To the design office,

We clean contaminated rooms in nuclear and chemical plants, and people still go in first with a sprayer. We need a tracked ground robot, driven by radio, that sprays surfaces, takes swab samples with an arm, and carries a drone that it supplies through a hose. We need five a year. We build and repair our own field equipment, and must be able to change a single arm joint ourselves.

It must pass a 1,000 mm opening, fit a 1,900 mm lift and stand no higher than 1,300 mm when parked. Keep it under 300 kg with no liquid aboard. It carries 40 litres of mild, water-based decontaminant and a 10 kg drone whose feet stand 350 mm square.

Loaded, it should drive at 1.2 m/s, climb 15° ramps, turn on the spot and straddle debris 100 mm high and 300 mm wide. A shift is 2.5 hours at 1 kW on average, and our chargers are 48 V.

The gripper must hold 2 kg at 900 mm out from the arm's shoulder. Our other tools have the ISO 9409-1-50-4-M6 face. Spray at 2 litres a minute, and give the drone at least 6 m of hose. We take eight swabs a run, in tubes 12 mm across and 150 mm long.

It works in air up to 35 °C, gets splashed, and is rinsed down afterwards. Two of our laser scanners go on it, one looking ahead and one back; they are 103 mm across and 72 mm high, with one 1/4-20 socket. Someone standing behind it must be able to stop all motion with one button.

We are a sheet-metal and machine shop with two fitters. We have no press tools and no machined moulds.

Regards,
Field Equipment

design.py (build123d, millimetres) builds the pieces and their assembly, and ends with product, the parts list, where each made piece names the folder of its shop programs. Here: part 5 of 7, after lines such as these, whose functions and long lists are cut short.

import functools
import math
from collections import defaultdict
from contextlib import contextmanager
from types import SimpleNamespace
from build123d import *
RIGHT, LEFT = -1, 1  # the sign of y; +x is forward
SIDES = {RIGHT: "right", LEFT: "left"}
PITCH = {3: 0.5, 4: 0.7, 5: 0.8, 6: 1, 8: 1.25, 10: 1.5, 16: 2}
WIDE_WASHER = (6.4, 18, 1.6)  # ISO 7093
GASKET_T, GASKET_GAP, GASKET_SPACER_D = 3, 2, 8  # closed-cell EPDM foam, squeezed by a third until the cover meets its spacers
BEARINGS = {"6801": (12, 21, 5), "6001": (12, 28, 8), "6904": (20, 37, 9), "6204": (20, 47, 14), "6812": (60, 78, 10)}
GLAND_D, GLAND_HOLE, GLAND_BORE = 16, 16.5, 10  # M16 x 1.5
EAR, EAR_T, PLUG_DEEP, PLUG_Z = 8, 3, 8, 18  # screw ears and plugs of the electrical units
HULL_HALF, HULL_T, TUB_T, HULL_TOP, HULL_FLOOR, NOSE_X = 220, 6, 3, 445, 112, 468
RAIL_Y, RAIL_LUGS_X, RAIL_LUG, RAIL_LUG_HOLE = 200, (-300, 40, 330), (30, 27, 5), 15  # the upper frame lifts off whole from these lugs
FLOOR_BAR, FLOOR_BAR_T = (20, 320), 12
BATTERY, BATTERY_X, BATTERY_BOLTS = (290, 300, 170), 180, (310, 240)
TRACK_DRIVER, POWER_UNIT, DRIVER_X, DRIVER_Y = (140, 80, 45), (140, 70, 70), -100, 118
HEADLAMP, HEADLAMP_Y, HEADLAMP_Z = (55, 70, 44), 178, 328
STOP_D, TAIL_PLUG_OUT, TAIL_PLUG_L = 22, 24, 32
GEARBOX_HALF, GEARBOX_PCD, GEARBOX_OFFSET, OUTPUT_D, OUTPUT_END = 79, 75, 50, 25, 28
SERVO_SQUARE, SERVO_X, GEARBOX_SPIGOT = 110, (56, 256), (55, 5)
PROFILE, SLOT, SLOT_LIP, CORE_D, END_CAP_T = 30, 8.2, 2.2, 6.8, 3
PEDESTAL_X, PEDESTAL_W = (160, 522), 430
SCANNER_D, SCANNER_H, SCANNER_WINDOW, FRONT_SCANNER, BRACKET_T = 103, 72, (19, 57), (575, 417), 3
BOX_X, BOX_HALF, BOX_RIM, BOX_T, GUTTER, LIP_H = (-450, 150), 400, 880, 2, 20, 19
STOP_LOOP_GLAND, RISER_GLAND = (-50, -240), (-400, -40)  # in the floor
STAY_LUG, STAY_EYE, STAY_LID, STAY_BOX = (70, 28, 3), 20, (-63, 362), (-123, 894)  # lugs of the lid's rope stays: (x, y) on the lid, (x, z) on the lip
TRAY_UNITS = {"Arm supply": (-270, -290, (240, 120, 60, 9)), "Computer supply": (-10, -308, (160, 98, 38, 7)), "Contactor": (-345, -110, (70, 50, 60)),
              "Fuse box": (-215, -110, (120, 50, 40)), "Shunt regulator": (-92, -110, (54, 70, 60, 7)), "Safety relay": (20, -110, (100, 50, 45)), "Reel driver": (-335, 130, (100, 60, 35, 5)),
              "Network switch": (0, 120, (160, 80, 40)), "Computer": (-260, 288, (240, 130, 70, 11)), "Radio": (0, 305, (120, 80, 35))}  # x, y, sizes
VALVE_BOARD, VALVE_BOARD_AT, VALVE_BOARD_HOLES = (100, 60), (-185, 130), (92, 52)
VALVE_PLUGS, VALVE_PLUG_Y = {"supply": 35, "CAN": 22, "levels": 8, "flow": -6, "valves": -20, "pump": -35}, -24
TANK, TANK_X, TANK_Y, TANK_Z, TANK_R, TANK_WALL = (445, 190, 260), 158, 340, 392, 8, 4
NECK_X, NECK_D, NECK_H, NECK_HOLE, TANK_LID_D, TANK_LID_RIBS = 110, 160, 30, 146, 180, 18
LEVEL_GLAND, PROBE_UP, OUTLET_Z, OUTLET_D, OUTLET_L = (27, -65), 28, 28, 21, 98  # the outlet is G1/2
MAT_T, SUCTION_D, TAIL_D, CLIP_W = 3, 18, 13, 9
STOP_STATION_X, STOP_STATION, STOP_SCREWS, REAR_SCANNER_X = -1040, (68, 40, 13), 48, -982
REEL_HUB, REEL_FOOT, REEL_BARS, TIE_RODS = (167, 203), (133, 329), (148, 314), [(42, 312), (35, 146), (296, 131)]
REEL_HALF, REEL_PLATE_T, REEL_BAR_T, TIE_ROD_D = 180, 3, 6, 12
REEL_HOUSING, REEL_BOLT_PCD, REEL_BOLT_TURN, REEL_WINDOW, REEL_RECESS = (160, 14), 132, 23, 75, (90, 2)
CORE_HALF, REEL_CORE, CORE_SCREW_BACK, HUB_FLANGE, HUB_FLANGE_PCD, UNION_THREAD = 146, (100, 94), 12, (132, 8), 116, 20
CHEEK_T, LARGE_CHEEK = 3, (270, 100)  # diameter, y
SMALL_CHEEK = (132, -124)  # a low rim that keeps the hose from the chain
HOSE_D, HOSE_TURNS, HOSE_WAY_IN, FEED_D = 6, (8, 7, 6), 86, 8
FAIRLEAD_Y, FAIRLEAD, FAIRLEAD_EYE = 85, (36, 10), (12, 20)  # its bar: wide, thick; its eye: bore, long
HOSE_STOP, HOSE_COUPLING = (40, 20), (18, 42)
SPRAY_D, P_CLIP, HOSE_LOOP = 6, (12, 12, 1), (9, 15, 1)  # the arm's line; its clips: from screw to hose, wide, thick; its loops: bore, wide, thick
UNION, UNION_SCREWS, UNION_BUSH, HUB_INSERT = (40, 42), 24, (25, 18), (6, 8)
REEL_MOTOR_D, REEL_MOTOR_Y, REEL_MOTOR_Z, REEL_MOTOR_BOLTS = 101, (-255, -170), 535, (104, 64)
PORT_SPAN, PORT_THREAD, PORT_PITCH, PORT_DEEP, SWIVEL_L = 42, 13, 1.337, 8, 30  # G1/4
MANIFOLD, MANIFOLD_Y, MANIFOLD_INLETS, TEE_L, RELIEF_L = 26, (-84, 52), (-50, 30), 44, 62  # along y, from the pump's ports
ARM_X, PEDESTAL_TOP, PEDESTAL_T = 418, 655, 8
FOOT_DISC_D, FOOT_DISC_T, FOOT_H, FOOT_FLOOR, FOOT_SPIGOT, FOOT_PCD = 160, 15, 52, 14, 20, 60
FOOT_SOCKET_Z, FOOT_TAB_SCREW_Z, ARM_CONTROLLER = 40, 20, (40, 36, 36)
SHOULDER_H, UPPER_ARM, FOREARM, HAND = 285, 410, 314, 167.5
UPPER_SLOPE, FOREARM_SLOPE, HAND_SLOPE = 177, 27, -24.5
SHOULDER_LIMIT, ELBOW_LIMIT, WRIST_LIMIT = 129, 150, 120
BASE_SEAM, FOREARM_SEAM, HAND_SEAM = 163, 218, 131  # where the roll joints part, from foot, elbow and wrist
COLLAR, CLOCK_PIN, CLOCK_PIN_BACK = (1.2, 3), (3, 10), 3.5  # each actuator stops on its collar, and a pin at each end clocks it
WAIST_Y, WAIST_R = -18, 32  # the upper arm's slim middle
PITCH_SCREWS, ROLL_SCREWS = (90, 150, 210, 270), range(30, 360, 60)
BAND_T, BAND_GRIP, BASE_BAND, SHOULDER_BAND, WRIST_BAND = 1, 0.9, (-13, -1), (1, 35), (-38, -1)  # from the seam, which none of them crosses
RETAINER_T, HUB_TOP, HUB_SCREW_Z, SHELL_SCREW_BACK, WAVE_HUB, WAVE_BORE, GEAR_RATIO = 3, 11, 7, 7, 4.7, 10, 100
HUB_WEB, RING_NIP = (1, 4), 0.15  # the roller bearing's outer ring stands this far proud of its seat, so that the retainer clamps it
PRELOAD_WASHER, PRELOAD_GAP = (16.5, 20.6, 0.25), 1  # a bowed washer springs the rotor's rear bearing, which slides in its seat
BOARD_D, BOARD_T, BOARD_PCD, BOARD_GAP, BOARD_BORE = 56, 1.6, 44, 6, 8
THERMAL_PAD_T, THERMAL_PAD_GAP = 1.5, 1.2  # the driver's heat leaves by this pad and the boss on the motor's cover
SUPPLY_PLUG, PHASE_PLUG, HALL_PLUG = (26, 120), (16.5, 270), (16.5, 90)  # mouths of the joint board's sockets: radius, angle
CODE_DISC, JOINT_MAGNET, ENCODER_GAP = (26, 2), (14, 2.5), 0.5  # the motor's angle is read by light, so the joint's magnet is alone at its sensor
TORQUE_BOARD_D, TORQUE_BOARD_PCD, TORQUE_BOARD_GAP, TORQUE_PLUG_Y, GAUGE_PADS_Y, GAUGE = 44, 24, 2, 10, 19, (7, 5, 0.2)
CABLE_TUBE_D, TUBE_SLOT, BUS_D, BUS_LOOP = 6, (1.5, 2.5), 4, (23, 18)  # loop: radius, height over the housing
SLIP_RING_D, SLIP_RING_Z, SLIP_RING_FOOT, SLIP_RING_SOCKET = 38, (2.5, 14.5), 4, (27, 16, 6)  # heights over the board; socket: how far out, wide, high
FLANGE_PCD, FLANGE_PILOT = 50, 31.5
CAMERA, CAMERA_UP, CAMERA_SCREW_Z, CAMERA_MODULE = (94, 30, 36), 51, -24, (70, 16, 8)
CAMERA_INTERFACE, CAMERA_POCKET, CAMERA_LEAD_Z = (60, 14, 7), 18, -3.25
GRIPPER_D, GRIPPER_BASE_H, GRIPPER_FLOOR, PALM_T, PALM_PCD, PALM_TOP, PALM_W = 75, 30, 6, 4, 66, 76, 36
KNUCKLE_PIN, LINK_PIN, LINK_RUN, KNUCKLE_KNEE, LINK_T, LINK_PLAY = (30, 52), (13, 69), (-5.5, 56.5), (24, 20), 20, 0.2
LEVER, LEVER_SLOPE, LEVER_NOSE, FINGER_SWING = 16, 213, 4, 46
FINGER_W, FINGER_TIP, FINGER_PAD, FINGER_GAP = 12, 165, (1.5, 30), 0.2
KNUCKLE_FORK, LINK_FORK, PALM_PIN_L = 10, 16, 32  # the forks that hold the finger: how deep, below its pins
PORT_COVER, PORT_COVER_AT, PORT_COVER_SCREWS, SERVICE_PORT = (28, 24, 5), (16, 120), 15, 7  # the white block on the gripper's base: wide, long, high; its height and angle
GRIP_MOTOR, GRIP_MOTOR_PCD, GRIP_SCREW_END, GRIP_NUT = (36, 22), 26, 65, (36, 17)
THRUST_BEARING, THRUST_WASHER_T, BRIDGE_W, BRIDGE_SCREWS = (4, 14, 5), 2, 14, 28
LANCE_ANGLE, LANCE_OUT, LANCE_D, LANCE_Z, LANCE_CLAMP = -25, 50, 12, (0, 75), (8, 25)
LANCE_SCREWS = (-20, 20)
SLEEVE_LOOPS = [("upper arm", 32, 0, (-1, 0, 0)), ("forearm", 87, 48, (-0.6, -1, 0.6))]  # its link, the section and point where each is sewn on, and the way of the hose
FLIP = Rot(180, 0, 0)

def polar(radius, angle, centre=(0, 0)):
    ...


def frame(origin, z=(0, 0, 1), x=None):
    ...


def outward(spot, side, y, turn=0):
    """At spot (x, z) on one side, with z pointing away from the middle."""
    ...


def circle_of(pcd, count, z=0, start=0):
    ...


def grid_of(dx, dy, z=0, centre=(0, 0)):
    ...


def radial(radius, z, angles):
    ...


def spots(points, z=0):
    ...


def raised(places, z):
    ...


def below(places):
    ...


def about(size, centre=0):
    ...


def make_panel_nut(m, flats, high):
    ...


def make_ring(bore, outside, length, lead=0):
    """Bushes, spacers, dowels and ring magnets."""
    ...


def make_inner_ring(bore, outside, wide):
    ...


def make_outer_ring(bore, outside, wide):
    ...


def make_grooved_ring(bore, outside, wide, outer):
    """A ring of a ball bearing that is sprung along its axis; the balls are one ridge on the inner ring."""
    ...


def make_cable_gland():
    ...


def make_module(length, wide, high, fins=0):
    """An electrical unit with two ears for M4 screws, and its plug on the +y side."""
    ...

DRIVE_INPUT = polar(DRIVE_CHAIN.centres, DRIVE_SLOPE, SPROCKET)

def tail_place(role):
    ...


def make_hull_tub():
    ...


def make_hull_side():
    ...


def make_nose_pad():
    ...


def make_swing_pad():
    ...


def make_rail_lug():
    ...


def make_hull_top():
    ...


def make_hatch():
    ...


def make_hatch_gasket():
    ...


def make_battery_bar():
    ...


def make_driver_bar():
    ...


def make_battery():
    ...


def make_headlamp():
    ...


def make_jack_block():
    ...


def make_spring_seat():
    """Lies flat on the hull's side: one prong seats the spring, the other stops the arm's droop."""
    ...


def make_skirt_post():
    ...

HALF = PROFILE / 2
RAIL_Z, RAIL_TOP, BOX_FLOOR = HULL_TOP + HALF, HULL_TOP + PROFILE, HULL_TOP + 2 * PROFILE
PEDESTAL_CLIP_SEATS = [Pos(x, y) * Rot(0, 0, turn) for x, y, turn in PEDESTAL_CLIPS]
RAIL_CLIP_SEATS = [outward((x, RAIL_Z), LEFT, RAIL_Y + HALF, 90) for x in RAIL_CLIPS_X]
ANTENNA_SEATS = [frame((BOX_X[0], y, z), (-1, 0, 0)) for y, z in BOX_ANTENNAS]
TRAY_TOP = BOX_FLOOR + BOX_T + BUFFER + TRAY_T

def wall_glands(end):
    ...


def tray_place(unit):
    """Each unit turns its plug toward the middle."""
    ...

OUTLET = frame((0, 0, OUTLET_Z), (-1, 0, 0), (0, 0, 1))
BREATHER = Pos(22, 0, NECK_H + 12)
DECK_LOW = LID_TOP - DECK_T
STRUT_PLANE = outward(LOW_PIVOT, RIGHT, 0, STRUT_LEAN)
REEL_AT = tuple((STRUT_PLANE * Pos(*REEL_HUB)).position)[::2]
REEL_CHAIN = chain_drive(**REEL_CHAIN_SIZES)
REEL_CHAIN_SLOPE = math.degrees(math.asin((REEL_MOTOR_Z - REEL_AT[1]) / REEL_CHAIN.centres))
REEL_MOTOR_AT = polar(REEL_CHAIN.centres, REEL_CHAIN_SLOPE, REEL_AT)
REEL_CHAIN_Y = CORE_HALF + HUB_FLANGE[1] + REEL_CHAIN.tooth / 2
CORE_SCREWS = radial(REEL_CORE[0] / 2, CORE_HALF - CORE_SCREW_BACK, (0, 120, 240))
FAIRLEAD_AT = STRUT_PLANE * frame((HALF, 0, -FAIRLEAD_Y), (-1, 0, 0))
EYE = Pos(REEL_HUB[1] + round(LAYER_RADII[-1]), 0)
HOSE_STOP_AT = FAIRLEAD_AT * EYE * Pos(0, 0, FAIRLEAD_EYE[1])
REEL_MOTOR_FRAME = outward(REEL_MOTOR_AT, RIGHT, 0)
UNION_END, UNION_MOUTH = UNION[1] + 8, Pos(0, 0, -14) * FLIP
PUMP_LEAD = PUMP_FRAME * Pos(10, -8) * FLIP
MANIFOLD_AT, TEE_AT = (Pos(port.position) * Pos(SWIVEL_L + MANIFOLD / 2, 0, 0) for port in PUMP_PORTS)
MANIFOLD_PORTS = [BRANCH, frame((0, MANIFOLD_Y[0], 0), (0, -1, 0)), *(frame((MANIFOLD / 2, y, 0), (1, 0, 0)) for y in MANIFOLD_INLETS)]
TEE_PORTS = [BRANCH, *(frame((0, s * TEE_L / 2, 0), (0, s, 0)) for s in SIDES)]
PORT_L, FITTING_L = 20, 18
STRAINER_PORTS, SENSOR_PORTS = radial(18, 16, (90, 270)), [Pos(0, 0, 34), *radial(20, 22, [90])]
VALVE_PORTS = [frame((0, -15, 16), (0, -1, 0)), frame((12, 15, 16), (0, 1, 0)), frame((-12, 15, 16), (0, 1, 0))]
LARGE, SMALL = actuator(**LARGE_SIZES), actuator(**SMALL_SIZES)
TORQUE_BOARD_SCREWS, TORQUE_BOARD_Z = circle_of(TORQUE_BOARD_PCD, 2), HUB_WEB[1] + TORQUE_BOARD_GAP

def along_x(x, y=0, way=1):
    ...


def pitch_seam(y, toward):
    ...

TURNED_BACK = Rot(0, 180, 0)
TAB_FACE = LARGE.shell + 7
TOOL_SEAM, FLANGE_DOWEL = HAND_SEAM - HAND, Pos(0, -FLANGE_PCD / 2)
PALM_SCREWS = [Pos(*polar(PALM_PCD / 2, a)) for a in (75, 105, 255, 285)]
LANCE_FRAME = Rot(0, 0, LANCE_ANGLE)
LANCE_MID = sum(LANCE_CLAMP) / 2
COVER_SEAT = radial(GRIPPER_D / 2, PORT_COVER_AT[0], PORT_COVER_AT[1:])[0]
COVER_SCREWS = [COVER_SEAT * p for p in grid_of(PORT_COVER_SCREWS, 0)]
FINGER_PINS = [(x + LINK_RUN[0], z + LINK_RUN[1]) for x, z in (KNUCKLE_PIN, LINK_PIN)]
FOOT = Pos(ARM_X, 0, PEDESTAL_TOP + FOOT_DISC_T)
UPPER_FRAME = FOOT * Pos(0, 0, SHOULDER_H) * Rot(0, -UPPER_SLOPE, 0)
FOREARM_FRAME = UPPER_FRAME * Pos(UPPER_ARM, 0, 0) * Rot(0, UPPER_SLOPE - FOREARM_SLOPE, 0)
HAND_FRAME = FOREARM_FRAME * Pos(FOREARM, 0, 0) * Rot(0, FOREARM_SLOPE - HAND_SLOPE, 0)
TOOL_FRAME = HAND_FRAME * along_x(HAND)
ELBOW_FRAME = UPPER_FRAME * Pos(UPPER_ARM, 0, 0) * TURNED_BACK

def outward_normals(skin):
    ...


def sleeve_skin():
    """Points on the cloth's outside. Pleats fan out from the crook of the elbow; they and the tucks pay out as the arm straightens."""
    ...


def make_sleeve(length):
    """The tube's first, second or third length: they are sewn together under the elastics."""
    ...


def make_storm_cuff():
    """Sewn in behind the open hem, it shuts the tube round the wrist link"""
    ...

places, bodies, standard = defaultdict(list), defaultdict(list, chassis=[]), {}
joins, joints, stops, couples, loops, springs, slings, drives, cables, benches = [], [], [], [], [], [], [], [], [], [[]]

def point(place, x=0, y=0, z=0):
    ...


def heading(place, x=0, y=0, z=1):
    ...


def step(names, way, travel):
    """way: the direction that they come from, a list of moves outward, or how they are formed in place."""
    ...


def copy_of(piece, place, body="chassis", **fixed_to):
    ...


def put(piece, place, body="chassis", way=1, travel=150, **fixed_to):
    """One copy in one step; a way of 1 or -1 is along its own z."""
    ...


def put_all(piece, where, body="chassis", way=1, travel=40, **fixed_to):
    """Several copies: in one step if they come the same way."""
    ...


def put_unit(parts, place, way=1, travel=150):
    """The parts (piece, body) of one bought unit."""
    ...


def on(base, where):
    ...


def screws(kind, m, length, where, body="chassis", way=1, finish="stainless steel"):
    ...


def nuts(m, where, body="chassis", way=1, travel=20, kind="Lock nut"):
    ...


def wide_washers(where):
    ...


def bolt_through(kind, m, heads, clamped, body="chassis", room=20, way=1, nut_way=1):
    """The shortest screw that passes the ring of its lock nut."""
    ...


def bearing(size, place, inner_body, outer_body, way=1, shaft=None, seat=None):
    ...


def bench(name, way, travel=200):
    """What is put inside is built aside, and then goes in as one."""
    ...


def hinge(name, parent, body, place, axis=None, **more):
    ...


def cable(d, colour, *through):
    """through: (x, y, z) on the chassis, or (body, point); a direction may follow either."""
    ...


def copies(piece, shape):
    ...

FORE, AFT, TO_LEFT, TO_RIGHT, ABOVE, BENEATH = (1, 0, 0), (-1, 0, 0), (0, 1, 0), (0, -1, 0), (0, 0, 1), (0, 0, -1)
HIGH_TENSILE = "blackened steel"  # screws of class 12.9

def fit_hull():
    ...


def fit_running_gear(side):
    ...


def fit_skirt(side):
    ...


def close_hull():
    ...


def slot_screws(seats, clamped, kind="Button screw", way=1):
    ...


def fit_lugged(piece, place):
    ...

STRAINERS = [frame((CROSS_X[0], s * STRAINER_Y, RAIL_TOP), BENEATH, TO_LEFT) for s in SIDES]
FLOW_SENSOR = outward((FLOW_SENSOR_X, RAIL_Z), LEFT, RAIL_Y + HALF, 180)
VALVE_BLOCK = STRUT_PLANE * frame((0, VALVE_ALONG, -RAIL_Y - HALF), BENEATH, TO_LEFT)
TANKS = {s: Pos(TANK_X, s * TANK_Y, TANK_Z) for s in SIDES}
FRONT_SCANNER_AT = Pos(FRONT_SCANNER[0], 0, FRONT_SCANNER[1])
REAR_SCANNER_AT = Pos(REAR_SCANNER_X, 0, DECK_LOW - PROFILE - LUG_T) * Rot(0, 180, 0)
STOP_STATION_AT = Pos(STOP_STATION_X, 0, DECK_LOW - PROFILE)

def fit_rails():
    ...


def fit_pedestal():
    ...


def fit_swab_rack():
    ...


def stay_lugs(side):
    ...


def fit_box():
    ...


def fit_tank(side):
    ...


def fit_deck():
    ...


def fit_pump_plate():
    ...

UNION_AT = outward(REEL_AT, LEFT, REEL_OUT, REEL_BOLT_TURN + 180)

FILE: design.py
def fit_reel():
    ends, flange, hubs = {s: outward(REEL_AT, s, 0) for s in SIDES}, CORE_HALF + HUB_FLANGE[1], {}
    with bench("reel", ABOVE, 400):
        core = put("Reel core", ends[LEFT], "reel")
        put("Large cheek", ends[LEFT] * Pos(0, 0, LARGE_CHEEK[1]), "reel", weld=core)
        put("Small cheek", ends[LEFT] * Pos(0, 0, SMALL_CHEEK[1]), "reel", -1, weld=core)
        for s in SIDES:
            with bench(f"{SIDES[s]} reel hub", (0, s, 0)):
                hubs[s] = put("Reel hub", ends[s], "reel")
                put_all("Hub insert", on(ends[s], raised(CORE_SCREWS, -3.4)), "reel", press=hubs[s])  # knurled, and melted in
                if s == RIGHT:
                    wheel = put("Reel chain wheel", ends[s] * Pos(0, 0, flange), "reel")
                    bolt_through("Button screw", 5, on(ends[s], circle_of(HUB_FLANGE_PCD, 4, flange + REEL_CHAIN.tooth, 45)), HUB_FLANGE[1] + REEL_CHAIN.tooth, "reel")
        screws("Button screw", 5, 12, [p for end in ends.values() for p in on(end, CORE_SCREWS)], "reel")
        for s in SIDES:
            seat = outward(REEL_AT, s, REEL_HALF + REEL_PLATE_T, REEL_BOLT_TURN + 180)
            bolts = on(seat, circle_of(REEL_BOLT_PCD, 4, REEL_HOUSING[1]))
            with bench(f"{SIDES[s]} reel side", (0, s, 0)):
                inner, _ = bearing("6812", seat, "reel", "chassis", -1, seat=put("Reel housing", seat))
                joins.append([inner, hubs[s], "glue"])
                put(f"Reel plate {SIDES[s]}", STRUT_PLANE * Pos(0, 0, -s * REEL_HALF), way=(0, -s, 0))
                bolt_through("Cap screw", 6, wide_washers(bolts[s == LEFT:]), WIDE_WASHER[2] + REEL_HOUSING[1] + REEL_PLATE_T)
            if s == RIGHT:
                put_all("Tie rod", on(STRUT_PLANE, spots(TIE_RODS, -REEL_HALF)), way=TO_LEFT, travel=400)
            screws("Button screw", 6, 16, [outward(point(STRUT_PLANE, *rod)[::2], s, REEL_HALF + REEL_PLATE_T) for rod in TIE_RODS])
        put("Union bush", UNION_AT * Pos(0, 0, -UNION_BUSH[1]), "reel", glue=hubs[LEFT])
        with bench("rotary union", TO_LEFT):  # the hose is led out through the hub and pushed into the fitting first
            put_unit([("Union rotor", "reel"), ("Union body", "chassis")], UNION_AT)
            put("Reel fitting", UNION_AT * UNION_MOUTH, "reel")
        put("Hose coil", ends[LEFT], "reel", "wound", linked=core)
        put("Union bracket", UNION_AT)
        screws("Button screw", 4, 8, on(UNION_AT, grid_of(0, UNION_SCREWS, UNION_END + BOX_T)))
        screws("Cap screw", 6, 30, raised(bolts[:1], BOX_T))
        nuts(6, below(raised(bolts[:1], -REEL_HOUSING[1] - REEL_PLATE_T)), way=[(0, -15, 0), (0, 0, 200)])
        put_all("Reel bar", [STRUT_PLANE * frame((HALF, v, 0), FORE) for v in REEL_BARS], way=-1)
    for s in SIDES:
        slot_screws([STRUT_PLANE * frame((HALF, v, -s * RAIL_Y), FORE) for v in REEL_BARS], REEL_BAR_T + REEL_PLATE_T, way=[heading(STRUT_PLANE, 25, 0, 0), (0, s * 300, 0)])
    chain = put("Reel chain", outward(REEL_AT, RIGHT, REEL_CHAIN_Y, REEL_CHAIN_SLOPE), way="wound")
    put("Fairlead", FAIRLEAD_AT, travel=60)
    screws("Button screw", 6, 16, [FAIRLEAD_AT * Pos(v, 0, FAIRLEAD[1]) for v in REEL_BARS])
    put("Hose stop", HOSE_STOP_AT, travel=40)
    put("Hose coupling", HOSE_STOP_AT * Pos(0, 0, HOSE_STOP[1]), travel=20)
    fit_lugged("Valve block", VALVE_BLOCK)
    hinge("reel", "chassis", "reel", ends[LEFT])
    hinge("reel motor", "chassis", "reel motor", REEL_MOTOR_FRAME * Pos(0, 0, RAIL_Y), TO_LEFT)
    couples.append({"follows": "reel motor", "drive": "reel", "between": ["Reel motor shaft-1", wheel], "belt": chain})
    # 250 W at 2750 rpm is 0.87 N m; times 80 / 11, at 95 %: 6 N m
    drives.append({"joint": "reel", "by": ["Reel motor-1", "Reel motor shaft-1"], "rated": 6, "peak": 12, "speed": 720})


def fit_actuator(a, joint, parent, child, fixed_seam, moving_seam, angles, reach=None):
    """Builds an actuator aside and screws it into the parent's shell; gives the places of the screws that hold the child's shell to its hub."""
    n, rotor = a.name, joint + " rotor"
    at, out = fixed_seam * Pos(0, 0, -a.seam), moving_seam * Pos(0, 0, -a.seam)
    front, back = heading(at), heading(at, z=-1)
    with bench(joint + " actuator", front, 110):
        housing = put(f"{n} gear housing", at, parent)
        put_all("Clocking pin", on(at, radial(a.shell - 1 - CLOCK_PIN[1], a.seam - CLOCK_PIN_BACK, [180])), parent, press=housing)
        put_unit([(f"{n} roller bearing outer ring", parent), (f"{n} roller bearing inner ring", child)], at)
        retainer = put(f"{n} bearing retainer", at, parent)
        screws("Sunk screw", 3, 8, on(at, a.retainer_screws), parent)
        put(f"{n} output seal", at * Pos(0, 0, 0.5 - RETAINER_T), parent, press=retainer)
        with bench(joint + " torque sensor", front):
            hub = put(f"{n} output hub", out, child)
            put("Clocking pin", out * Pos(-a.pin_r, 0, HUB_TOP + CLOCK_PIN_BACK - CLOCK_PIN[1]), child, press=hub)
            put_all("Strain gauge", on(out, grid_of(0, a.web_pcd, HUB_WEB[1])), child, glue=hub)
            put_all("Board washer", on(out, raised(TORQUE_BOARD_SCREWS, HUB_WEB[1])), child)
            put("Torque board", out * Pos(0, 0, TORQUE_BOARD_Z), child)
            screws("Button screw", 3, 8, on(out, raised(TORQUE_BOARD_SCREWS, TORQUE_BOARD_Z + BOARD_T)), child)
        put(f"{n} clamp washer", out, child, -1)
        cup = put(f"{n} flexspline", out, child, -1)
        # By friction, eight M5 at 10 kN each hold 144 N m, and six M4 at 6 kN 46 N m
        screws("Cap screw", *a.cup_screw, on(out, below(raised(a.cup_screws, a.cup_top - a.cup_floor))), child, finish=HIGH_TENSILE)
        put(f"{n} circular spline", at, parent, -1)
        screws("Cap screw", 3, 12, on(at, below(raised(a.spline_screws, a.spline_low))), parent, finish=HIGH_TENSILE)
        with bench(joint + " motor", back):
            case = put(f"{n} motor housing", at, parent)
            stack, _ = put_unit([(f"{n} stator", parent), (f"{n} windings", parent)], at, -1)
            shaft = f"{n} rotor shaft-{len(places[n + ' rotor shaft']) + 1}"
            bearing("6801", at * Pos(0, 0, a.web_low), rotor, parent, -1, shaft, case)
            put(f"{n} rotor shaft", at, rotor, -1)
            magnets = put(f"{n} rotor", at, rotor, -1, glue=shaft)
            bearing("6801", at * Pos(0, 0, a.cover_low + 1 + PRELOAD_GAP), rotor, parent, -1, shaft)
            put("Preload washer", at * Pos(0, 0, a.cover_low + 1), parent, -1)
            cover = put(f"{n} motor cover", at, parent, -1)
            wave = put(f"{n} wave generator", at, rotor, glue=shaft)  # retaining compound holds it against its shoulder
            for seat in on(at, a.wave_screws):
                screws("Set screw", 3, 4, [seat], rotor, [heading(seat, z=a.r)])
        screws("Cap screw", 3, a.tie, on(at, below(raised(a.ties, a.cover_low))), parent)
        put("Motor code disc", at * Pos(0, 0, a.cover_low - ENCODER_GAP - CODE_DISC[1]), rotor, -1, glue=shaft)
        duct = put(f"{n} cable tube", out, child, glue=hub)
        put("Joint encoder magnet", at * Pos(0, 0, a.board + ENCODER_GAP), child, -1, glue=duct)
        put_all("Board spacer", on(at, raised(a.board_screws, a.board)), parent, -1)
        put("Thermal pad", at * Pos(0, 0, a.board + THERMAL_PAD_GAP), parent, -1, glue=cover)  # by its self-adhesive face
        behind = Pos(0, 0, a.board - BOARD_T) * FLIP
        put("Joint board", at * Pos(0, 0, a.board) * FLIP, parent)
        slip_ring = "Tool slip ring" if child == "tool" else "Slip ring"
        step([copy_of(f"{slip_ring} case", at * behind, parent), copy_of(f"{slip_ring} rotor", out * behind, child)], back, 40)
        screws("Cap screw", 3, 16, on(at * behind, raised(a.board_screws, SLIP_RING_FOOT)), parent)
    screws("Sunk screw", 4, 10, on(fixed_seam, radial(a.shell, -SHELL_SCREW_BACK, angles)), parent)
    joins.append([stack, case, "glue"])
    axis = TO_LEFT if reach else front
    hinge(joint, parent, child, fixed_seam, axis, **({"range": reach} if reach else {}))  # with the spray hose on, the controller limits the endless joints
    hinge(rotor, parent, rotor, at * Pos(0, 0, a.stack_top), axis)
    couples.append({"follows": rotor, "drive": joint, "ratio": -GEAR_RATIO, "between": [wave, cup], "unit": True})
    # Stretched out level with 2 kg in the gripper, the shoulder needs 59 N m and the wrist 9.3; at 70 % the motors give 65 and 17 through their gears
    # No brakes: without supply each board shorts its motor's phases, and the loaded arm sinks at under 10 degrees a second
    drives.append({"joint": joint, "by": [stack, magnets], "rated": a.rated, "peak": a.peak, "speed": a.speed, "brake": False})
    actuators.append(SimpleNamespace(sizes=a, parent=parent, child=child, housing=at, hub=out))
    return on(moving_seam, radial(a.shell, HUB_SCREW_Z - a.seam, angles))


def fit_link(piece, place, body, hub_screws):
    link = put(piece, place, body, heading(actuators[-1].hub), 45)
    screws("Sunk screw", 4, 10, hub_screws, body)
    return link


def limits(limit, drawn):
    return [-limit - drawn, limit - drawn]


def fit_arm():
    shoulder_frame = FOOT * Pos(0, 0, SHOULDER_H) * Rot(0, 90, 0)
    wrist_frame = FOREARM_FRAME * Pos(FOREARM, 0, 0) * TURNED_BACK
    base_seam = FOOT * Pos(0, 0, BASE_SEAM) * Rot(0, 0, 90)
    put("Foot disc", FOOT * Pos(0, 0, -FOOT_DISC_T))
    foot = put("Arm foot", FOOT)
    screws("Cap screw", 6, 35, on(FOOT, below(circle_of(FOOT_PCD, 4, -FOOT_DISC_T - PEDESTAL_T, 45))))
    put("Arm controller", FOOT * Pos(0, 0, FOOT_FLOOR))
    screws("Cap screw", 4, 12, on(FOOT, grid_of(ARM_CONTROLLER[0] + 2 * EAR, 0, FOOT_FLOOR + EAR_T)))
    put_all("Clocking pin", on(FOOT, radial(LARGE.shell - 1 - CLOCK_PIN[1], FOOT_H + CLOCK_PIN_BACK, [180])), press=foot)
    column = put("Arm column", FOOT * Pos(0, 0, FOOT_H) * Rot(0, 0, 90), glue=foot)
    put("Socket panel", FOOT, way=AFT)
    screws("Sunk screw", 4, 14, on(FOOT, radial(TAB_FACE, FOOT_TAB_SCREW_Z, [180])))
    put_all("Arm socket", on(FOOT, radial(TAB_FACE, FOOT_SOCKET_Z, [180])))
    ready = fit_actuator(LARGE, "base", "chassis", "shoulder link", base_seam, base_seam, ROLL_SCREWS)
    put("Base band", base_seam * Pos(0, 0, BASE_BAND[0]), press=column)
    shell = fit_link("Shoulder shell", shoulder_frame, "shoulder link", ready)
    put("Shoulder band", base_seam * Pos(0, 0, SHOULDER_BAND[0]), "shoulder link", "opened", press=shell)  # an endless band, stretched over the shoulder
    seam = pitch_seam(-LARGE.parting, -1)
    ready = fit_actuator(LARGE, "shoulder", "shoulder link", "upper arm", shoulder_frame * seam, UPPER_FRAME * seam, PITCH_SCREWS, limits(SHOULDER_LIMIT, 90 - UPPER_SLOPE))
    fit_link("Upper arm", UPPER_FRAME, "upper arm", ready)
    seam = pitch_seam(LARGE.parting, 1)
    ready = fit_actuator(LARGE, "elbow", "upper arm", "forearm", ELBOW_FRAME * seam, FOREARM_FRAME * seam, PITCH_SCREWS, limits(ELBOW_LIMIT, UPPER_SLOPE - FOREARM_SLOPE))
    with bench("forearm", TO_LEFT):
        shell, seam = put("Forearm shell", FOREARM_FRAME, "forearm"), FOREARM_FRAME * along_x(FOREARM_SEAM)
        hub_screws = fit_actuator(SMALL, "forearm roll", "forearm", "wrist link", seam, seam, ROLL_SCREWS)
        put("Wrist band", seam * Pos(0, 0, WRIST_BAND[0]), "forearm", press=shell)
        fit_link("Wrist shell", wrist_frame, "wrist link", hub_screws)
        seam = pitch_seam(-SMALL.parting, -1)
        hub_screws = fit_actuator(SMALL, "wrist", "wrist link", "hand link", wrist_frame * seam, HAND_FRAME * seam, PITCH_SCREWS, limits(WRIST_LIMIT, FOREARM_SLOPE - HAND_SLOPE))
        shell, seam = fit_link("Hand shell", HAND_FRAME, "hand link", hub_screws), HAND_FRAME * along_x(HAND_SEAM) * Rot(0, 0, 180)
        hub_screws = fit_actuator(SMALL, "tool roll", "hand link", "tool", seam, seam, ROLL_SCREWS)
        put("Wrist band", seam * Pos(0, 0, WRIST_BAND[0]), "hand link", press=shell)
        fit_link("Tool link", TOOL_FRAME, "tool", hub_screws)
        pod = put("Camera pod", TOOL_FRAME, "tool", heading(TOOL_FRAME, 0, 1, 0))
        screws("Cap screw", 3, 25, on(TOOL_FRAME, radial(SMALL.shell + 21.5, CAMERA_SCREW_Z, [90])), "tool")
        put("Camera interface", TOOL_FRAME, "tool", glue=pod)
        put("Camera module", TOOL_FRAME, "tool", glue=pod)
        fit_gripper()
    screws("Sunk screw", 4, 10, ready, "forearm")


def fit_finger(side, palm):
    name, plane = SIDES[side], TOOL_FRAME * Rot(0, 0, 90 - 90 * side) * Rot(90, 0, 0)
    knuckle_body, link_body, finger_body = f"{name} knuckle", f"{name} finger link", f"{name} finger"
    put("Knuckle link", plane * Pos(*KNUCKLE_PIN), knuckle_body, heading(plane, 1, 0, 0), 50)
    put("Parallel link", plane * Pos(*LINK_PIN) * Rot(0, 0, math.degrees(math.atan2(*LINK_RUN[::-1]))), link_body, heading(plane, 0, 1, 0), 80)
    put_all("Palm pin", on(plane, spots([KNUCKLE_PIN, LINK_PIN], -PALM_PIN_L / 2)), "tool", press=palm)
    with bench(finger_body, heading(TOOL_FRAME), 70):
        finger = put("Finger", plane, finger_body)
        put("Finger pad", plane * frame((FINGER_GAP + FINGER_PAD[0], FINGER_TIP - FINGER_PAD[1] / 2, 0), AFT), finger_body, glue=finger)
    put_all("Finger pin", on(plane, spots(FINGER_PINS, -LINK_T / 2)), finger_body, press=finger)
    hinge(knuckle_body, "tool", knuckle_body, plane * Pos(*KNUCKLE_PIN))
    hinge(link_body, "tool", link_body, plane * Pos(*LINK_PIN))
    hinge(finger_body, knuckle_body, finger_body, plane * Pos(*FINGER_PINS[0]))
    loops.append({"between": [finger_body, link_body], "at": point(plane, *FINGER_PINS[1]), "axis": heading(plane)})
    loops.append({"between": ["grip nut", knuckle_body], "type": "slot", "at": point(plane, *polar(LEVER, LEVER_SLOPE, KNUCKLE_PIN)), "axis": heading(plane), "along": heading(plane, 1, 0, 0)})


GRIP_OPEN = -round((polar(LEVER, LEVER_SLOPE - FINGER_SWING)[1] - polar(LEVER, LEVER_SLOPE)[1]) * 360 / PITCH[6])


def fit_gripper():
    top, lance = TOOL_FRAME * Pos(0, 0, GRIPPER_BASE_H), TOOL_FRAME * LANCE_FRAME
    nut_at = TOOL_FRAME * Pos(0, 0, polar(LEVER, LEVER_SLOPE, KNUCKLE_PIN)[1])
    with bench("gripper base", heading(TOOL_FRAME), 60):
        put("Flange dowel", TOOL_FRAME * FLANGE_DOWEL * Pos(0, 0, -GRIPPER_FLOOR), "tool", -1, press=put("Gripper base", TOOL_FRAME, "tool"))
    screws("Cap screw", 6, 12, on(TOOL_FRAME, circle_of(FLANGE_PCD, 4, GRIPPER_FLOOR, 45)), "tool")
    with bench("gripper", heading(TOOL_FRAME), 60):
        palm = put("Palm", TOOL_FRAME, "tool")
        motor = put_unit([("Grip motor", "tool"), ("Grip screw", "grip screw")], top, -1)
        screws("Sunk screw", 3, 8, on(top, grid_of(GRIP_MOTOR_PCD, 0, PALM_T)), "tool")
        nut = put("Grip nut", nut_at * Rot(90, 0, 0), "grip nut", heading(TOOL_FRAME), 50)
        joints.append({"name": "grip nut", "type": "slide", "on": "tool", "moves": "grip nut", "at": point(nut_at), "axis": heading(nut_at)})
        # The greased bearing slips onto the screw's shoulder and the bridge shuts it in, so no fitting force reaches the gear motor
        step([copy_of("Thrust bearing washer", TOOL_FRAME * Pos(0, 0, GRIP_SCREW_END), "grip screw"),
              copy_of("Thrust bearing cage", TOOL_FRAME * Pos(0, 0, GRIP_SCREW_END + THRUST_WASHER_T), "tool")], heading(TOOL_FRAME), 30)
        put("Thrust bridge", TOOL_FRAME, "tool", travel=30)
        screws("Sunk screw", 3, 12, on(TOOL_FRAME, grid_of(0, BRIDGE_SCREWS, PALM_TOP)), "tool")
        for side in SIDES:
            fit_finger(side, palm)
    screws("Cap screw", 3, 10, on(top, raised(PALM_SCREWS, PALM_T)), "tool")
    hinge("grip", "tool", "grip screw", top, range=[GRIP_OPEN, 0])
    couples.append({"follows": "grip nut", "drive": "grip", "ratio": -PITCH[6] / 360, "between": [nut, motor[1]]})
    # 0.5 N m on the self-locking M6 screw pushes with 850 N; 1700 N at peak is 200 N at each pad when shut. The thrust bearing takes it, not the motor
    # The motor's 20 mN m at 5400 rpm, through 36 to 1 at 70 %, is 0.5 N m at 150 rpm; unloaded, at 180 rpm, the fingers close at 20 mm a second
    drives.append({"joint": "grip", "by": motor, "rated": 0.5, "peak": 1, "speed": 1080})
    put("Port cover", TOOL_FRAME, "tool", heading(TOOL_FRAME * COVER_SEAT), 20)
    screws("Sunk screw", 3, 12, on(TOOL_FRAME, raised(COVER_SCREWS, PORT_COVER[2])), "tool")
    put("Lance clamp", lance, "tool", heading(lance, 1, 0, 0))
    screws("Cap screw", 4, 12, on(lance, radial(GRIPPER_D / 2 + 6, LANCE_MID, LANCE_SCREWS)), "tool")
    put("Lance", lance * Pos(LANCE_OUT, 0, 0), "tool")
    screws("Set screw", 4, 6, on(lance, radial(LANCE_OUT + 12, LANCE_MID, [0])), "tool")
    put("Fan nozzle", lance * Pos(LANCE_OUT, 0, LANCE_Z[1]), "tool")
    put("Push fitting", lance * Pos(LANCE_OUT, 0, LANCE_Z[0]) * FLIP, "tool", travel=15)


def sleeve_loop(k):
    _, section, n, along = SLEEVE_LOOPS[k]
    stands = outward_normals(sleeve_skin()[section - 1:section + 2])[1][n]
    return frame(sleeve_skin()[section][n], stands, Vector(along).cross(stands))


def fit_sleeve():
    """It is drawn on over the gripper, with the arm straight. The elastics hold it to upper arm and forearm, and the storm cuff to the wrist link.
    The slack between the last two takes half a turn of the forearm roll each way; beyond that the cuff slips round. The hand pushes the open hem aside."""
    upper = copy_of("Upper sleeve", Pos(), "upper arm", press="Upper arm-1")
    elbow = copy_of("Elbow sleeve", Pos(), "forearm", press=["Upper arm-1", "Forearm shell-1"])
    wrist = copy_of("Wrist sleeve", Pos(), "wrist link", press="Forearm shell-1")
    step([upper, elbow, wrist, copy_of("Storm cuff", Pos(), "wrist link", press="Wrist shell-1", sew=wrist)], "tied", 0)
    slings.extend([[elbow, "upper arm", "forearm"], [wrist, "forearm", "wrist link"]])
    for k, ((body, *_), length) in enumerate(zip(SLEEVE_LOOPS, (upper, elbow))):
        put("Hose loop", sleeve_loop(k), body, travel=5, sew=length)


actuators = []


# ================================================================ cables and hoses

BLACK_LEAD, RED_LEAD, WHITE_LEAD, GREY_LEAD = "black rubber", "#c8323c plastic", "white plastic", "grey plastic"
BLUE_HOSE, BRAIDED_HOSE = "#2f9ae0 plastic", "#9aa3a6 plastic"


def at(place, spot=(0, 0, 0), way=(0, 0, 1), body="chassis"):
    """A station of a cable, given in the frame of a piece."""
    return (body, point(place, *spot), Vector(heading(place, *way)).normalized()) if way else (body, point(place, *spot))


def back(stations):
    return [(body, spot, -Vector(way)) for body, spot, way in stations[::-1]]


def from_plug(unit, along=0):
    """Out of a unit's plug on the tray, and upward."""
    if unit in TRAY_UNITS:
        place = tray_place(unit) * Pos(along, TRAY_UNITS[unit][2][1] / 2 + PLUG_DEEP, PLUG_Z)
        return [at(place, way=(0, 1, 0)), at(place, (0, 40, 60))]
    place = Pos(VALVE_BOARD_AT[0] + VALVE_PLUGS[along], VALVE_BOARD_AT[1] + VALVE_PLUG_Y, TRAY_TOP + BOARD_GAP + BOARD_T)
    return [at(place), at(place, (0, 0, 70))]


def arch(start, end):
    """From one rising end over the units and down to another."""
    a, b = Vector(start[-1][1]), Vector(end[-1][1])
    return [*start, ("chassis", list((a + b) / 2 + Vector(0, 0, min(70, (b - a).length / 2))), (b - a).normalized()), *back(end)]


def through_gland(place):
    return [at(place, (0, 0, -14)), at(place, (0, 0, 27))]


def port(place):
    return [at(place, (0, 0, PORT_L - 8)), at(place, (0, 0, PORT_L + 4))]


def from_fitting(place, long=FITTING_L):
    return [at(place, (0, 0, long - 12)), at(place, (0, 0, long + 1))]


def from_tail(role, aside=0):
    return at(tail_place(role), (TAIL_PLUG_L, aside, TAIL_PLUG_OUT), (1, 0, 0))


def wire_hull():
    foot, servo_end = HULL_FLOOR + TUB_T + FLOOR_BAR_T, DRIVE_INPUT[0] + SERVO_X[1]
    top, servo_z, socket = foot + POWER_UNIT[2], DRIVE_INPUT[1] + GEARBOX_OFFSET, BATTERY_X - BATTERY[0] / 2 - 15
    for s, colour in zip(SIDES, (RED_LEAD, BLACK_LEAD)):
        cable(11, colour, (socket, s * 10, foot + BATTERY[2] - 25, AFT), (DRIVER_X + 50, s * 10, top, BENEATH))
        for x, d, lead in ((-30, 8, RED_LEAD), (-10, 8, BLACK_LEAD), (30, 5, GREY_LEAD)):
            cable(d, lead, (DRIVER_X + x, s * POWER_UNIT[1] / 2 + PLUG_DEEP * (s == LEFT), foot + PLUG_Z), (DRIVER_X + x, s * (DRIVER_Y - TRACK_DRIVER[1] / 2 - PLUG_DEEP), foot + PLUG_Z))
        for y, d, lead in ((DRIVER_Y, 9, "orange plastic"), (DRIVER_Y + 25, 6, GREY_LEAD)):
            cable(d, lead, (DRIVER_X + TRACK_DRIVER[0] / 2, s * y, foot + 25, FORE), (servo_end + 34, s * y, servo_z - 60, ABOVE), (servo_end, s * y, servo_z - 23, AFT))
        cable(5, BLACK_LEAD, (DRIVER_X + 25, s * 26, top, ABOVE), (60, s * 60, HEADLAMP_Z + 10), (NOSE_X - 30, s * HEADLAMP_Y, HEADLAMP_Z, FORE), (NOSE_X, s * HEADLAMP_Y, HEADLAMP_Z, FORE))
    for role, d, colour, x, y in (("stop", 5, BLACK_LEAD, -30, -22), ("stop loop", 5, WHITE_LEAD, -45, -22), ("payload", 10, BLACK_LEAD, -58, -8), ("switch", 5, BLACK_LEAD, -45, 22), ("charge", 8, RED_LEAD, -28, 22),
                                  ("antenna", 3, BLACK_LEAD, -60, 8)):
        inside = at(tail_place(role), (0, 0, {"stop": -40, "switch": -40, "antenna": -14}.get(role, -24)))
        cable(d, colour, (DRIVER_X + x, y, top, ABOVE), (DRIVER_X + x - 25, y, 315), (-280, 0.8 * inside[1][1], inside[1][2] + 8), inside)
    riser = [at(Pos(*RISER_GLAND, z)) for z in (BOX_FLOOR - 27, TRAY_TOP + 30)]
    cable(10, BLACK_LEAD, from_tail("payload"), *riser)
    for d, colour, unit, along in ((8, RED_LEAD, "Fuse box", 30), (5, GREY_LEAD, "Computer", -80)):
        cable(d, colour, *arch([riser[1], at(Pos(*RISER_GLAND, TRAY_TOP + PLUG_Z + 60))], from_plug(unit, along)))
    for s, hang in ((RIGHT, ((-110, 418), (-240, 388), (-370, 385))), (LEFT, ((-110, 408), (-250, 412), (-370, 352)))):  # the stop loop's two wires
        cable(3, WHITE_LEAD, *arch(from_plug("Safety relay", 15 * s), [at(Pos(STOP_LOOP_GLAND[0] + 2 * s, STOP_LOOP_GLAND[1], z)) for z in (BOX_FLOOR - 26, TRAY_TOP + 78)]),
              (STOP_LOOP_GLAND[0] - 40, STOP_LOOP_GLAND[1], 432), *((x, STOP_LOOP_GLAND[1], z) for x, z in hang), (-420, -224, 354 - 4 * s), *back([from_tail("stop loop", 2 * s)]))


def wire_box():
    for d, colour, start, end in ((8, RED_LEAD, ("Fuse box", 10), ("Arm supply", 70)), (5, RED_LEAD, ("Fuse box", 44), ("Computer supply", -50)),
                                  (8, RED_LEAD, ("Arm supply", -70), ("Contactor", -20)), (8, RED_LEAD, ("Contactor", 0), ("Fuse box", -44)),
                                  (8, RED_LEAD, ("Fuse box", -30), ("Reel driver", -10)), (5, RED_LEAD, ("Fuse box", -16), ("Valve board", "supply")),
                                  (5, BLACK_LEAD, ("Computer supply", -20), ("Computer", -50)), (4, BLACK_LEAD, ("Computer supply", 10), ("Network switch", 0)),
                                  (4, BLACK_LEAD, ("Computer supply", 40), ("Safety relay", 30)), (4, BLACK_LEAD, ("Safety relay", -30), ("Contactor", 20)),
                                  (5, GREY_LEAD, ("Computer", -20), ("Network switch", 50)), (5, GREY_LEAD, ("Network switch", -50), ("Radio", 0)),
                                  (4, GREY_LEAD, ("Computer", 70), ("Reel driver", -32)), (4, GREY_LEAD, ("Computer", 20), ("Valve board", "CAN")),
                                  (6, RED_LEAD, ("Fuse box", 20), ("Shunt regulator", 0))):
        cable(d, colour, *arch(from_plug(*start), from_plug(*end)))
    for s, seat in zip(SIDES, ANTENNA_SEATS):
        cable(3, BLACK_LEAD, *from_plug("Radio", 30 * s), (-150, 120 + 120 * s, 760), at(seat, (0, 0, -70)), at(seat, (0, 0, -14)))
    arm, levels, scanner = wall_glands(1)
    for d, colour, start, over, aside in ((6, BLACK_LEAD, ("Fuse box", -3), (-100, -100, 700), 2), (4, GREY_LEAD, ("Network switch", 25), (10, -60, 690), -3)):
        cable(d, colour, *from_plug(*start), over, *through_gland(Pos(0, 0, aside) * arm), at(FOOT, (-TAB_FACE - 42, 0, FOOT_SOCKET_Z + aside), FORE))
    probes = {s: at(TANKS[s], (*LEVEL_GLAND, TANK[2] + PROBE_UP), BENEATH) for s in SIDES}
    for s, way in ((RIGHT, [(195, -150, 700), (178, -350, 712)]), (LEFT, [(205, -50, 675), (182, 210, 700)])):
        cable(3, WHITE_LEAD, *from_plug("Valve board", "levels"), (-60, 20, 720), *through_gland(levels * Pos(s * 2, 0, 0)), *way, probes[s])
    cable(7, BLACK_LEAD, *from_plug("Network switch", -25), (70, 50, 675), *through_gland(scanner), (290, 100, PEDESTAL_TOP + 4, FORE), (PEDESTAL_X[1], 100, PEDESTAL_TOP + 4, FORE),
          (PEDESTAL_X[1] + 35, 105, PEDESTAL_TOP - 40), (FRONT_SCANNER[0], 115, 465), at(FRONT_SCANNER_AT, (0, SCANNER_D / 2 + 12, 9), TO_RIGHT))
    motor, pump, stop, scanner, valves = wall_glands(0)
    cable(8, RED_LEAD, *from_plug("Reel driver", 10), (-350, -10, 650), *through_gland(motor), (-505, -92, 604, TO_RIGHT), (-490, -170, 550), (-478, -212, 510), (-520, -226, RAIL_Z + 6, AFT), (-666, -226, RAIL_Z + 6, AFT),
          (-700, -226, 500, ABOVE), (REEL_MOTOR_AT[0] - REEL_MOTOR_D / 2, -226, REEL_MOTOR_Z, FORE))
    cable(6, BLACK_LEAD, *from_plug("Valve board", "pump"), (-310, 20, 690), *through_gland(pump), (-516, -70, 618, TO_RIGHT), (-522, -122, 575), (-570, -134, 548, AFT), at(PUMP_LEAD, (8, -25, 28), (-0.4, 1, 0)), at(PUMP_LEAD, (0, 0, 3), BENEATH))
    cable(4, RED_LEAD, *from_plug("Valve board", "valves"), (-310, 80, 670), *through_gland(valves * Pos(-2.5, 0, 0)), (-506, 100, 622, TO_LEFT), (-530, 200, 625), (-640, 275, 630), (-790, 310, 700), at(VALVE_BLOCK, (-13, 0, 62), BENEATH))
    cable(4, BLACK_LEAD, *from_plug("Valve board", "flow"), (-310, 95, 680), *through_gland(valves * Pos(2.5, 0, 0)), (-497, 90, 604, TO_LEFT), (-464, 170, 585), (-458, 232, 500), at(FLOW_SENSOR, (-21, 0, 22), (1, 0, 0)))
    under_deck = DECK_LOW - PROFILE - 14
    cable(6, "yellow plastic", *from_plug("Safety relay", 0), (-200, -10, 720), *through_gland(stop), (-500, 16, 642), (-482, 130, 730, ABOVE), (-570, 145, under_deck, AFT), (-960, 130, under_deck), (STOP_STATION_X, 90, 880),
          at(STOP_STATION_AT, (0, STOP_STATION[0] / 2 + 16, 14), TO_RIGHT))
    cable(7, BLACK_LEAD, *from_plug("Network switch", 38), (-220, 35, 730), *through_gland(scanner), (-502, 52, 642), (-472, 150, 730, ABOVE), (-560, 130, under_deck + 14, AFT), (-940, 108, under_deck, AFT),
          at(REAR_SCANNER_AT, (0, SCANNER_D / 2 + 12, 9), TO_RIGHT))

def service_loop(hub, body):
    """A spare turn of the bus behind a hub: the next actuator is plugged in outside its shell, and then pushed home."""
    r, z = BUS_LOOP
    return [at(hub, (x, y, z), way, body) for x, y, way in ((0, -r / 2, TO_RIGHT), (-r / 2, -r, AFT), (-r, 0, TO_LEFT), (0, r, FORE))]


def wire_actuator(a, parent, child, housing, hub):
    face, supply = a.board - BOARD_T, housing * Rot(0, 0, SUPPLY_PLUG[1])
    cable(1.2, RED_LEAD, *(at(supply, (x, 0, face - behind), way, parent) for x, behind, way in (
        (SLIP_RING_D / 2, 7.8, FORE), (SUPPLY_PLUG[0], 7.8, FORE), (SUPPLY_PLUG[0] + 3.6, 4.4, ABOVE), (SUPPLY_PLUG[0], 1, AFT))))  # flat
    hole, coil = BOARD_PCD / 2, a.coil_bore / 2
    start = (coil, a.cover_top + 5, AFT) if coil > hole else (hole, a.cover_top + 2, BENEATH)
    for (mouth, angle), colour, leads in ((PHASE_PLUG, RED_LEAD, (-1, 0, 1)), (HALL_PLUG, GREY_LEAD, (0,))):
        side = housing * Rot(0, 0, angle)
        for k in leads:
            through_cover = [at(side, (r, 1.45 * k, z), way, parent) for r, z, way in (start, (hole, a.cover_top, BENEATH), (hole, a.cover_low, BENEATH))]
            cable(1.4, colour, *through_cover, at(side, (mouth, 4 * k, a.board + 1), AFT, parent))
    for s in SIDES:
        cable(0.4, WHITE_LEAD, at(hub, (0, s * a.web_pcd / 2, HUB_WEB[1] + GAUGE[2]), None, child), at(hub, (0, s * GAUGE_PADS_Y, TORQUE_BOARD_Z), None, child))  # flat
    top = TORQUE_BOARD_Z + BOARD_T
    cable(1.2, BLACK_LEAD, at(hub, (0, 1, top - 2), ABOVE, child), at(hub, (0, TORQUE_PLUG_Y - 4, top + 8), TO_LEFT, child), at(hub, (0, TORQUE_PLUG_Y, top + 4), BENEATH, child))


def wire_arm():
    controller, loop_z = FOOT * Pos(0, 0, FOOT_FLOOR + ARM_CONTROLLER[2]) * Rot(0, 0, 90), BUS_LOOP[1]
    cable(6, BLACK_LEAD, at(FOOT, (16 - TAB_FACE, 0, FOOT_SOCKET_Z), FORE), at(FOOT, (-ARM_CONTROLLER[0] / 2, 0, FOOT_SOCKET_Z), FORE))
    between = {"upper arm": [(UPPER_FRAME, 130, WAIST_Y), (UPPER_FRAME, UPPER_ARM - 120, WAIST_Y)], "forearm": [(FOREARM_FRAME, 90, 34)], "hand link": [(HAND_FRAME, 50, -42)]}
    run = [at(controller), *service_loop(controller * Pos(0, 0, -6), "chassis")]
    for k, joint in enumerate(actuators):
        a, housing, hub, parent, child = joint.sizes, joint.housing, joint.hub, joint.parent, joint.child
        (out, wide, high), pitches = SLIP_RING_SOCKET, k in (1, 2, 4)
        socket = a.board - BOARD_T - SLIP_RING_Z[0] - high / 2
        if pitches:
            run += [at(housing, (a.r + 6, 0, socket + 7), (-1, 0, -0.8), parent)]
        if k in (0, 3):  # an angled plug
            run += [at(housing, (out - 5, wide / 2 + 12, socket - 12), ABOVE, parent), at(housing, (out - 5, wide / 2, socket), TO_RIGHT, parent)]
        else:
            run += [at(housing, (out, 0, socket), AFT, parent)]
        cable(BUS_D, BLACK_LEAD, *run)
        wire_actuator(a, parent, child, housing, hub)
        run = [at(hub, (0, 0, z), body=child) for z in (a.tube_end, TORQUE_BOARD_Z)]
        if child != "tool":
            run += service_loop(hub, child)
        if pitches:
            run += [at(hub, (a.r + 1, 6, loop_z), (1, -0.4, -0.2), child)]
        run += [at(link, (x, y, 0), None, child) for link, x, y in between.get(child, [])]
    cable(2.5, BLACK_LEAD, *run, at(TOOL_FRAME, (0, 0, GRIPPER_BASE_H - GRIP_MOTOR[1]), body="tool"))
    edge, top = CAMERA_UP - CAMERA_INTERFACE[1] / 2, CAMERA_INTERFACE[2] - CAMERA_POCKET
    cable(1.4, GREY_LEAD, *run, *(at(TOOL_FRAME, (0, y, z), way, "tool") for y, z, way in (
        (9, CAMERA_LEAD_Z, TO_LEFT), (edge - 8, CAMERA_LEAD_Z, TO_LEFT), (edge - 4, top + 3.5, BENEATH), (edge, top - 1, TO_LEFT))))
    cable(0.5, WHITE_LEAD, *(at(TOOL_FRAME, (0, CAMERA_UP, z), body="tool") for z in (top, -CAMERA_MODULE[2])))


def through_clip(seat, way):
    out, wide, thick = P_CLIP
    return [at(seat, (out, way * y, SPRAY_D / 2 + thick), (0, way, 0)) for y in about(wide)]


def through_loop(k):
    return [at(sleeve_loop(k), (0, y, HOSE_LOOP[0]), TO_LEFT, SLEEVE_LOOPS[k][0]) for y in about(HOSE_LOOP[1])]


def lay_hoses():
    inlets, outlet = [back(from_fitting(MANIFOLD_AT * p)) for p in MANIFOLD_PORTS[2:]], from_fitting(TEE_AT * TEE_PORTS[2])
    to_pump = {LEFT: [(-526, 290, 492, TO_RIGHT), (-490, 200, 555), (-477, 86, 578, TO_RIGHT), *inlets[1]], RIGHT: [(-518, -302, 478, TO_LEFT), (-482, -200, 545), (-477, -71, 578, TO_LEFT), *inlets[0]]}
    for s, strainer in zip(SIDES, STRAINERS):
        cable(SUCTION_D, BRAIDED_HOSE, *(at(TANKS[s] * OUTLET, (0, 0, z)) for z in (OUTLET_L - 24, OUTLET_L)), (-60, s * TANK_Y, 438), (-230, s * TANK_Y, 485),
              *(at(strainer * STRAINER_PORTS[0], (0, 0, z), BENEATH) for z in (PORT_L, 2)))
        cable(12, BRAIDED_HOSE, *port(strainer * STRAINER_PORTS[1]), *to_pump[s])
    cable(10, BLUE_HOSE, *outlet, (-535, 130, 595), (-545, 260, 555), (-525, 328, 500), *back(port(FLOW_SENSOR * SENSOR_PORTS[0])))
    cable(SPRAY_D, BRAIDED_HOSE, *from_fitting(TEE_AT * TEE_PORTS[1], RELIEF_L), at(TEE_AT, (0, MANIFOLD_Y[0] - FITTING_L - PORT_SPAN / 2, -PORT_SPAN / 2), BENEATH), *back(from_fitting(MANIFOLD_AT * MANIFOLD_PORTS[1])))
    cable(8, BLUE_HOSE, *port(FLOW_SENSOR * SENSOR_PORTS[1]), (-560, 240, 545), (-730, 240, 510), at(VALVE_BLOCK, (-60, -85, 16), FORE), *back(port(VALVE_BLOCK * VALVE_PORTS[0])))
    cable(8, BRAIDED_HOSE, *port(VALVE_BLOCK * VALVE_PORTS[1]), *back(port(UNION_AT * radial(UNION[0] / 2, 36, [70])[0])))
    drum = outward(REEL_AT, LEFT, 0)
    cable(HOSE_D, BLUE_HOSE, at(UNION_AT * UNION_MOUTH, (0, 0, 5), body="reel"), at(drum, (0, 0, HOSE_WAY_IN + 36), BENEATH, "reel"), at(drum, (-REEL_CORE[0] / 2, 0, HOSE_WAY_IN), (-1, 0, 0), "reel"))
    cable(HOSE_D, BLUE_HOSE, at(FAIRLEAD_AT * EYE, (0, 0, HALF - REEL_HUB[0] + 18)), at(HOSE_STOP_AT), at(HOSE_STOP_AT, (0, 0, HOSE_STOP[1] + 12)))
    cable(SPRAY_D, BLUE_HOSE, at(TANKS[RIGHT] * Pos(NECK_X, 0, TANK[2]) * BREATHER, (0, 0, 10)), (291, -330, 769), (311, -260, 790), (335, -120, 771), (250, 140, PEDESTAL_TOP + 4))  # the right tank's vent line
    on_frame = [*through_clip(RAIL_CLIP_SEATS[0], 1), (RAIL_LUGS_X[0], HULL_HALF + 8, RAIL_Z + 12), *through_clip(RAIL_CLIP_SEATS[1], 1), (RAIL_LUGS_X[1], HULL_HALF + 8, RAIL_Z + 12),
                *through_clip(RAIL_CLIP_SEATS[2], 1), (150, 226, RAIL_Z + 10, FORE), (200, 230, 560, ABOVE), (198, 228, 650, ABOVE), (198, 195, 682)]
    on_frame += [station for seat in raised(PEDESTAL_CLIP_SEATS, PEDESTAL_TOP) for station in through_clip(seat, -1)]
    bight = [(455, -135, 682), (510, -75, 765), (519, -50, 850), (502, -5, 902), ("upper arm", (470, 62, 942)), ("upper arm", (420, 92, 952))]  # it lets the base turn 170 degrees each way
    on_arm = [*through_loop(0), ("upper arm", (165, 96, 968)), ("forearm", (104, 98, 1022)), *through_loop(1),
              *(("forearm", spot) for spot in ((50, 10, 1073), (72, -64, 1064), (136, -100, 1037), (200, -100, 1022), (255, -95, 1018), (318, -70, 1024))), ("hand link", (350, -20, 1025)), ("hand link", (372, 26, 1036))]
    cable(SPRAY_D, BLUE_HOSE, *port(VALVE_BLOCK * VALVE_PORTS[2]), (-720, 285, 680), (-490, 292, 470), (-420, 262, RAIL_Z), *on_frame, *bight, *on_arm,
          at(TOOL_FRAME * LANCE_FRAME, (LANCE_OUT, 0, LANCE_Z[0] - 18), body="tool"))


def hang_lid_stays():
    """Wire ropes, 335 between their eyes: they hang slack inside the shut box."""
    for s in SIDES:
        lid, box = (point(lug, 0, -STAY_EYE, STAY_LUG[2] / 2) for lug in stay_lugs(s))
        cable(2, "stainless steel", ("lid", lid, BENEATH), ((lid[0] + box[0]) / 2, lid[1], box[2] - 144, AFT), ("chassis", box, ABOVE))


TRACK_MOTOR = "brushless servo gear motor 48 V 1500 W, 1500 rpm, right-angle gearbox 7.5 to 1 with spigot and shaft seal, brake and encoder"
PROFILE_ALU = "aluminium 6063-T6"
SCANNER, STOP_BOX = "16-line laser scanner 12 V 8 W, Ethernet, IP67", "emergency stop station 68 x 68, 40 mm head, 2 NC, IP65"
LID_HINGE, LID_LATCH = "torque hinge 150 mm, 6 N m, with screw-on base, weld-on leaf and loose friction pin", "quarter-turn latch 22 mm with handle and detent, IP65"
REEL_DRIVE, ROTARY_UNION = "brushed DC motor 24 V 250 W, 2750 rpm, with 11-tooth 04C pinion", "rotary union M20 x 1.5, one passage, 10 bar"
SHELL_WHITE, YELLOW = "#eceef0 paint", "#f6ee7c plastic"
STRAIN_WAVE = {"Large": "strain wave reducer, high-torque cup component set 20, 100 to 1, 64 N m mean load, 107 N m peak, bore 10",
               "Small": "strain wave reducer, high-torque cup component set 14, 100 to 1, 12 N m at 1170 rpm, 36 N m peak, bore 10"}
TORQUE_MOTOR = {"Large": "frameless brushless motor kit 70 x 13 with Hall sensors, 24 V, 0.93 N m", "Small": "frameless brushless motor kit 50 x 8 with Hall sensors, 24 V, 0.25 N m"}
ROLLER_RING = {"Large": "crossed roller bearing 40 x 65 x 10, preloaded, 10.6 kN", "Small": "crossed roller bearing 25 x 41 x 8, preloaded, 3.8 kN"}
SLIP_RING = "pancake slip ring 38 x 12 with keyed socket and leads, 2 x 12 A, CAN and Ethernet"
TOOL_RING = "printed-disc slip ring 38 x 7 with keyed socket and leads, 2 x 2 A, CAN and single-pair Ethernet"
GRIP_DRIVE = "flat brushless gear motor 36 mm, 24 V 12 W, 36 to 1, 180 rpm unloaded, 0.5 N m, with driver, encoder and M6 screw shaft with end play"
NEEDLE_THRUST = "needle thrust bearing 4 x 14 x 5, 4.4 kN"
STERILE_SWAB = "sterile swab with plug cap and clear handle"
DIAPHRAGM_PUMP = "diaphragm pump 24 V 60 W, 5 l/min, 7 bar, EPDM, with pressure switch and G1/4 ports"
ARM_SLEEVE = "chemical splash sleeve for robot arms, 200 across, with three elastics, a pleated elbow and a storm cuff"

if __name__ == "__main__":
    fit_hull()
    for each_side in SIDES:
        fit_running_gear(each_side)
    fit_rails()
    close_hull()
    for each_side in SIDES:
        fit_skirt(each_side)
    fit_box()
    fit_pedestal()
    fit_pump_plate()
    fit_deck()
    fit_arm()
    fit_swab_rack()
    for each_side in SIDES:
        fit_tank(each_side)
    fit_sleeve()
    hang_lid_stays()
    wire_hull()
    wire_box()
    wire_arm()
    lay_hoses()
    assembly = Compound(children=[
        *copies("Upper sleeve", make_sleeve(0)),  # Upper sleeve
        *copies("Elbow sleeve", make_sleeve(1)),  # Elbow sleeve
        *copies("Wrist sleeve", make_sleeve(2)),  # Wrist sleeve
        *copies("Storm cuff", make_storm_cuff()),  # Storm cuff
        *copies("Cable gland", make_cable_gland()),  # Cable gland
        *copies("Gland nut", make_panel_nut(GLAND_D, 22, 5)),  # Gland nut
        *copies("Bearing 6204 inner ring", make_inner_ring(*BEARINGS["6204"])),  # Bearing 6204 inner ring
        *copies("Bearing 6204 outer ring", make_outer_ring(*BEARINGS["6204"])),  # Bearing 6204 outer ring
        *copies("Bearing 6904 inner ring", make_inner_ring(*BEARINGS["6904"])),  # Bearing 6904 inner ring
        *copies("Bearing 6904 outer ring", make_outer_ring(*BEARINGS["6904"])),  # Bearing 6904 outer ring
        *copies("Bearing 6001 inner ring", make_inner_ring(*BEARINGS["6001"])),  # Bearing 6001 inner ring
        *copies("Bearing 6001 outer ring", make_outer_ring(*BEARINGS["6001"])),  # Bearing 6001 outer ring
        *copies("Bearing 6801 inner ring", make_grooved_ring(*BEARINGS["6801"], outer=False)),  # Bearing 6801 inner ring
        *copies("Bearing 6801 outer ring", make_grooved_ring(*BEARINGS["6801"], outer=True)),  # Bearing 6801 outer ring
        *copies("Hull tub", make_hull_tub()),  # Hull tub
        *copies("Hull side", make_hull_side()),  # Hull side
        *copies("Nose pad", make_nose_pad()),  # Nose pad
        *copies("Swing pad", make_swing_pad()),  # Swing pad
        *copies("Rail lug", make_rail_lug()),  # Rail lug
        *copies("Hull top", make_hull_top()),  # Hull top
        *copies("Hatch", make_hatch()),  # Hatch
        *copies("Hatch gasket", make_hatch_gasket()),  # Hatch gasket
        *copies("Gasket spacer", make_ring(5.3, GASKET_SPACER_D, GASKET_GAP)),  # Gasket spacer
        *copies("Battery bar", make_battery_bar()),  # Battery bar
        *copies("Driver bar", make_driver_bar()),  # Driver bar
        *copies("Jack block", make_jack_block()),  # Jack block
        *copies("Spring seat", make_spring_seat()),  # Spring seat
        *copies("Skirt post", make_skirt_post()),  # Skirt post
        *copies("Battery", make_battery()),  # Battery
        *copies("Track driver", make_module(*TRACK_DRIVER, 7)),  # Track driver
        *copies("Power unit", make_module(*POWER_UNIT)),  # Power unit
        *copies("Headlamp", make_headlamp()),  # Headlamp
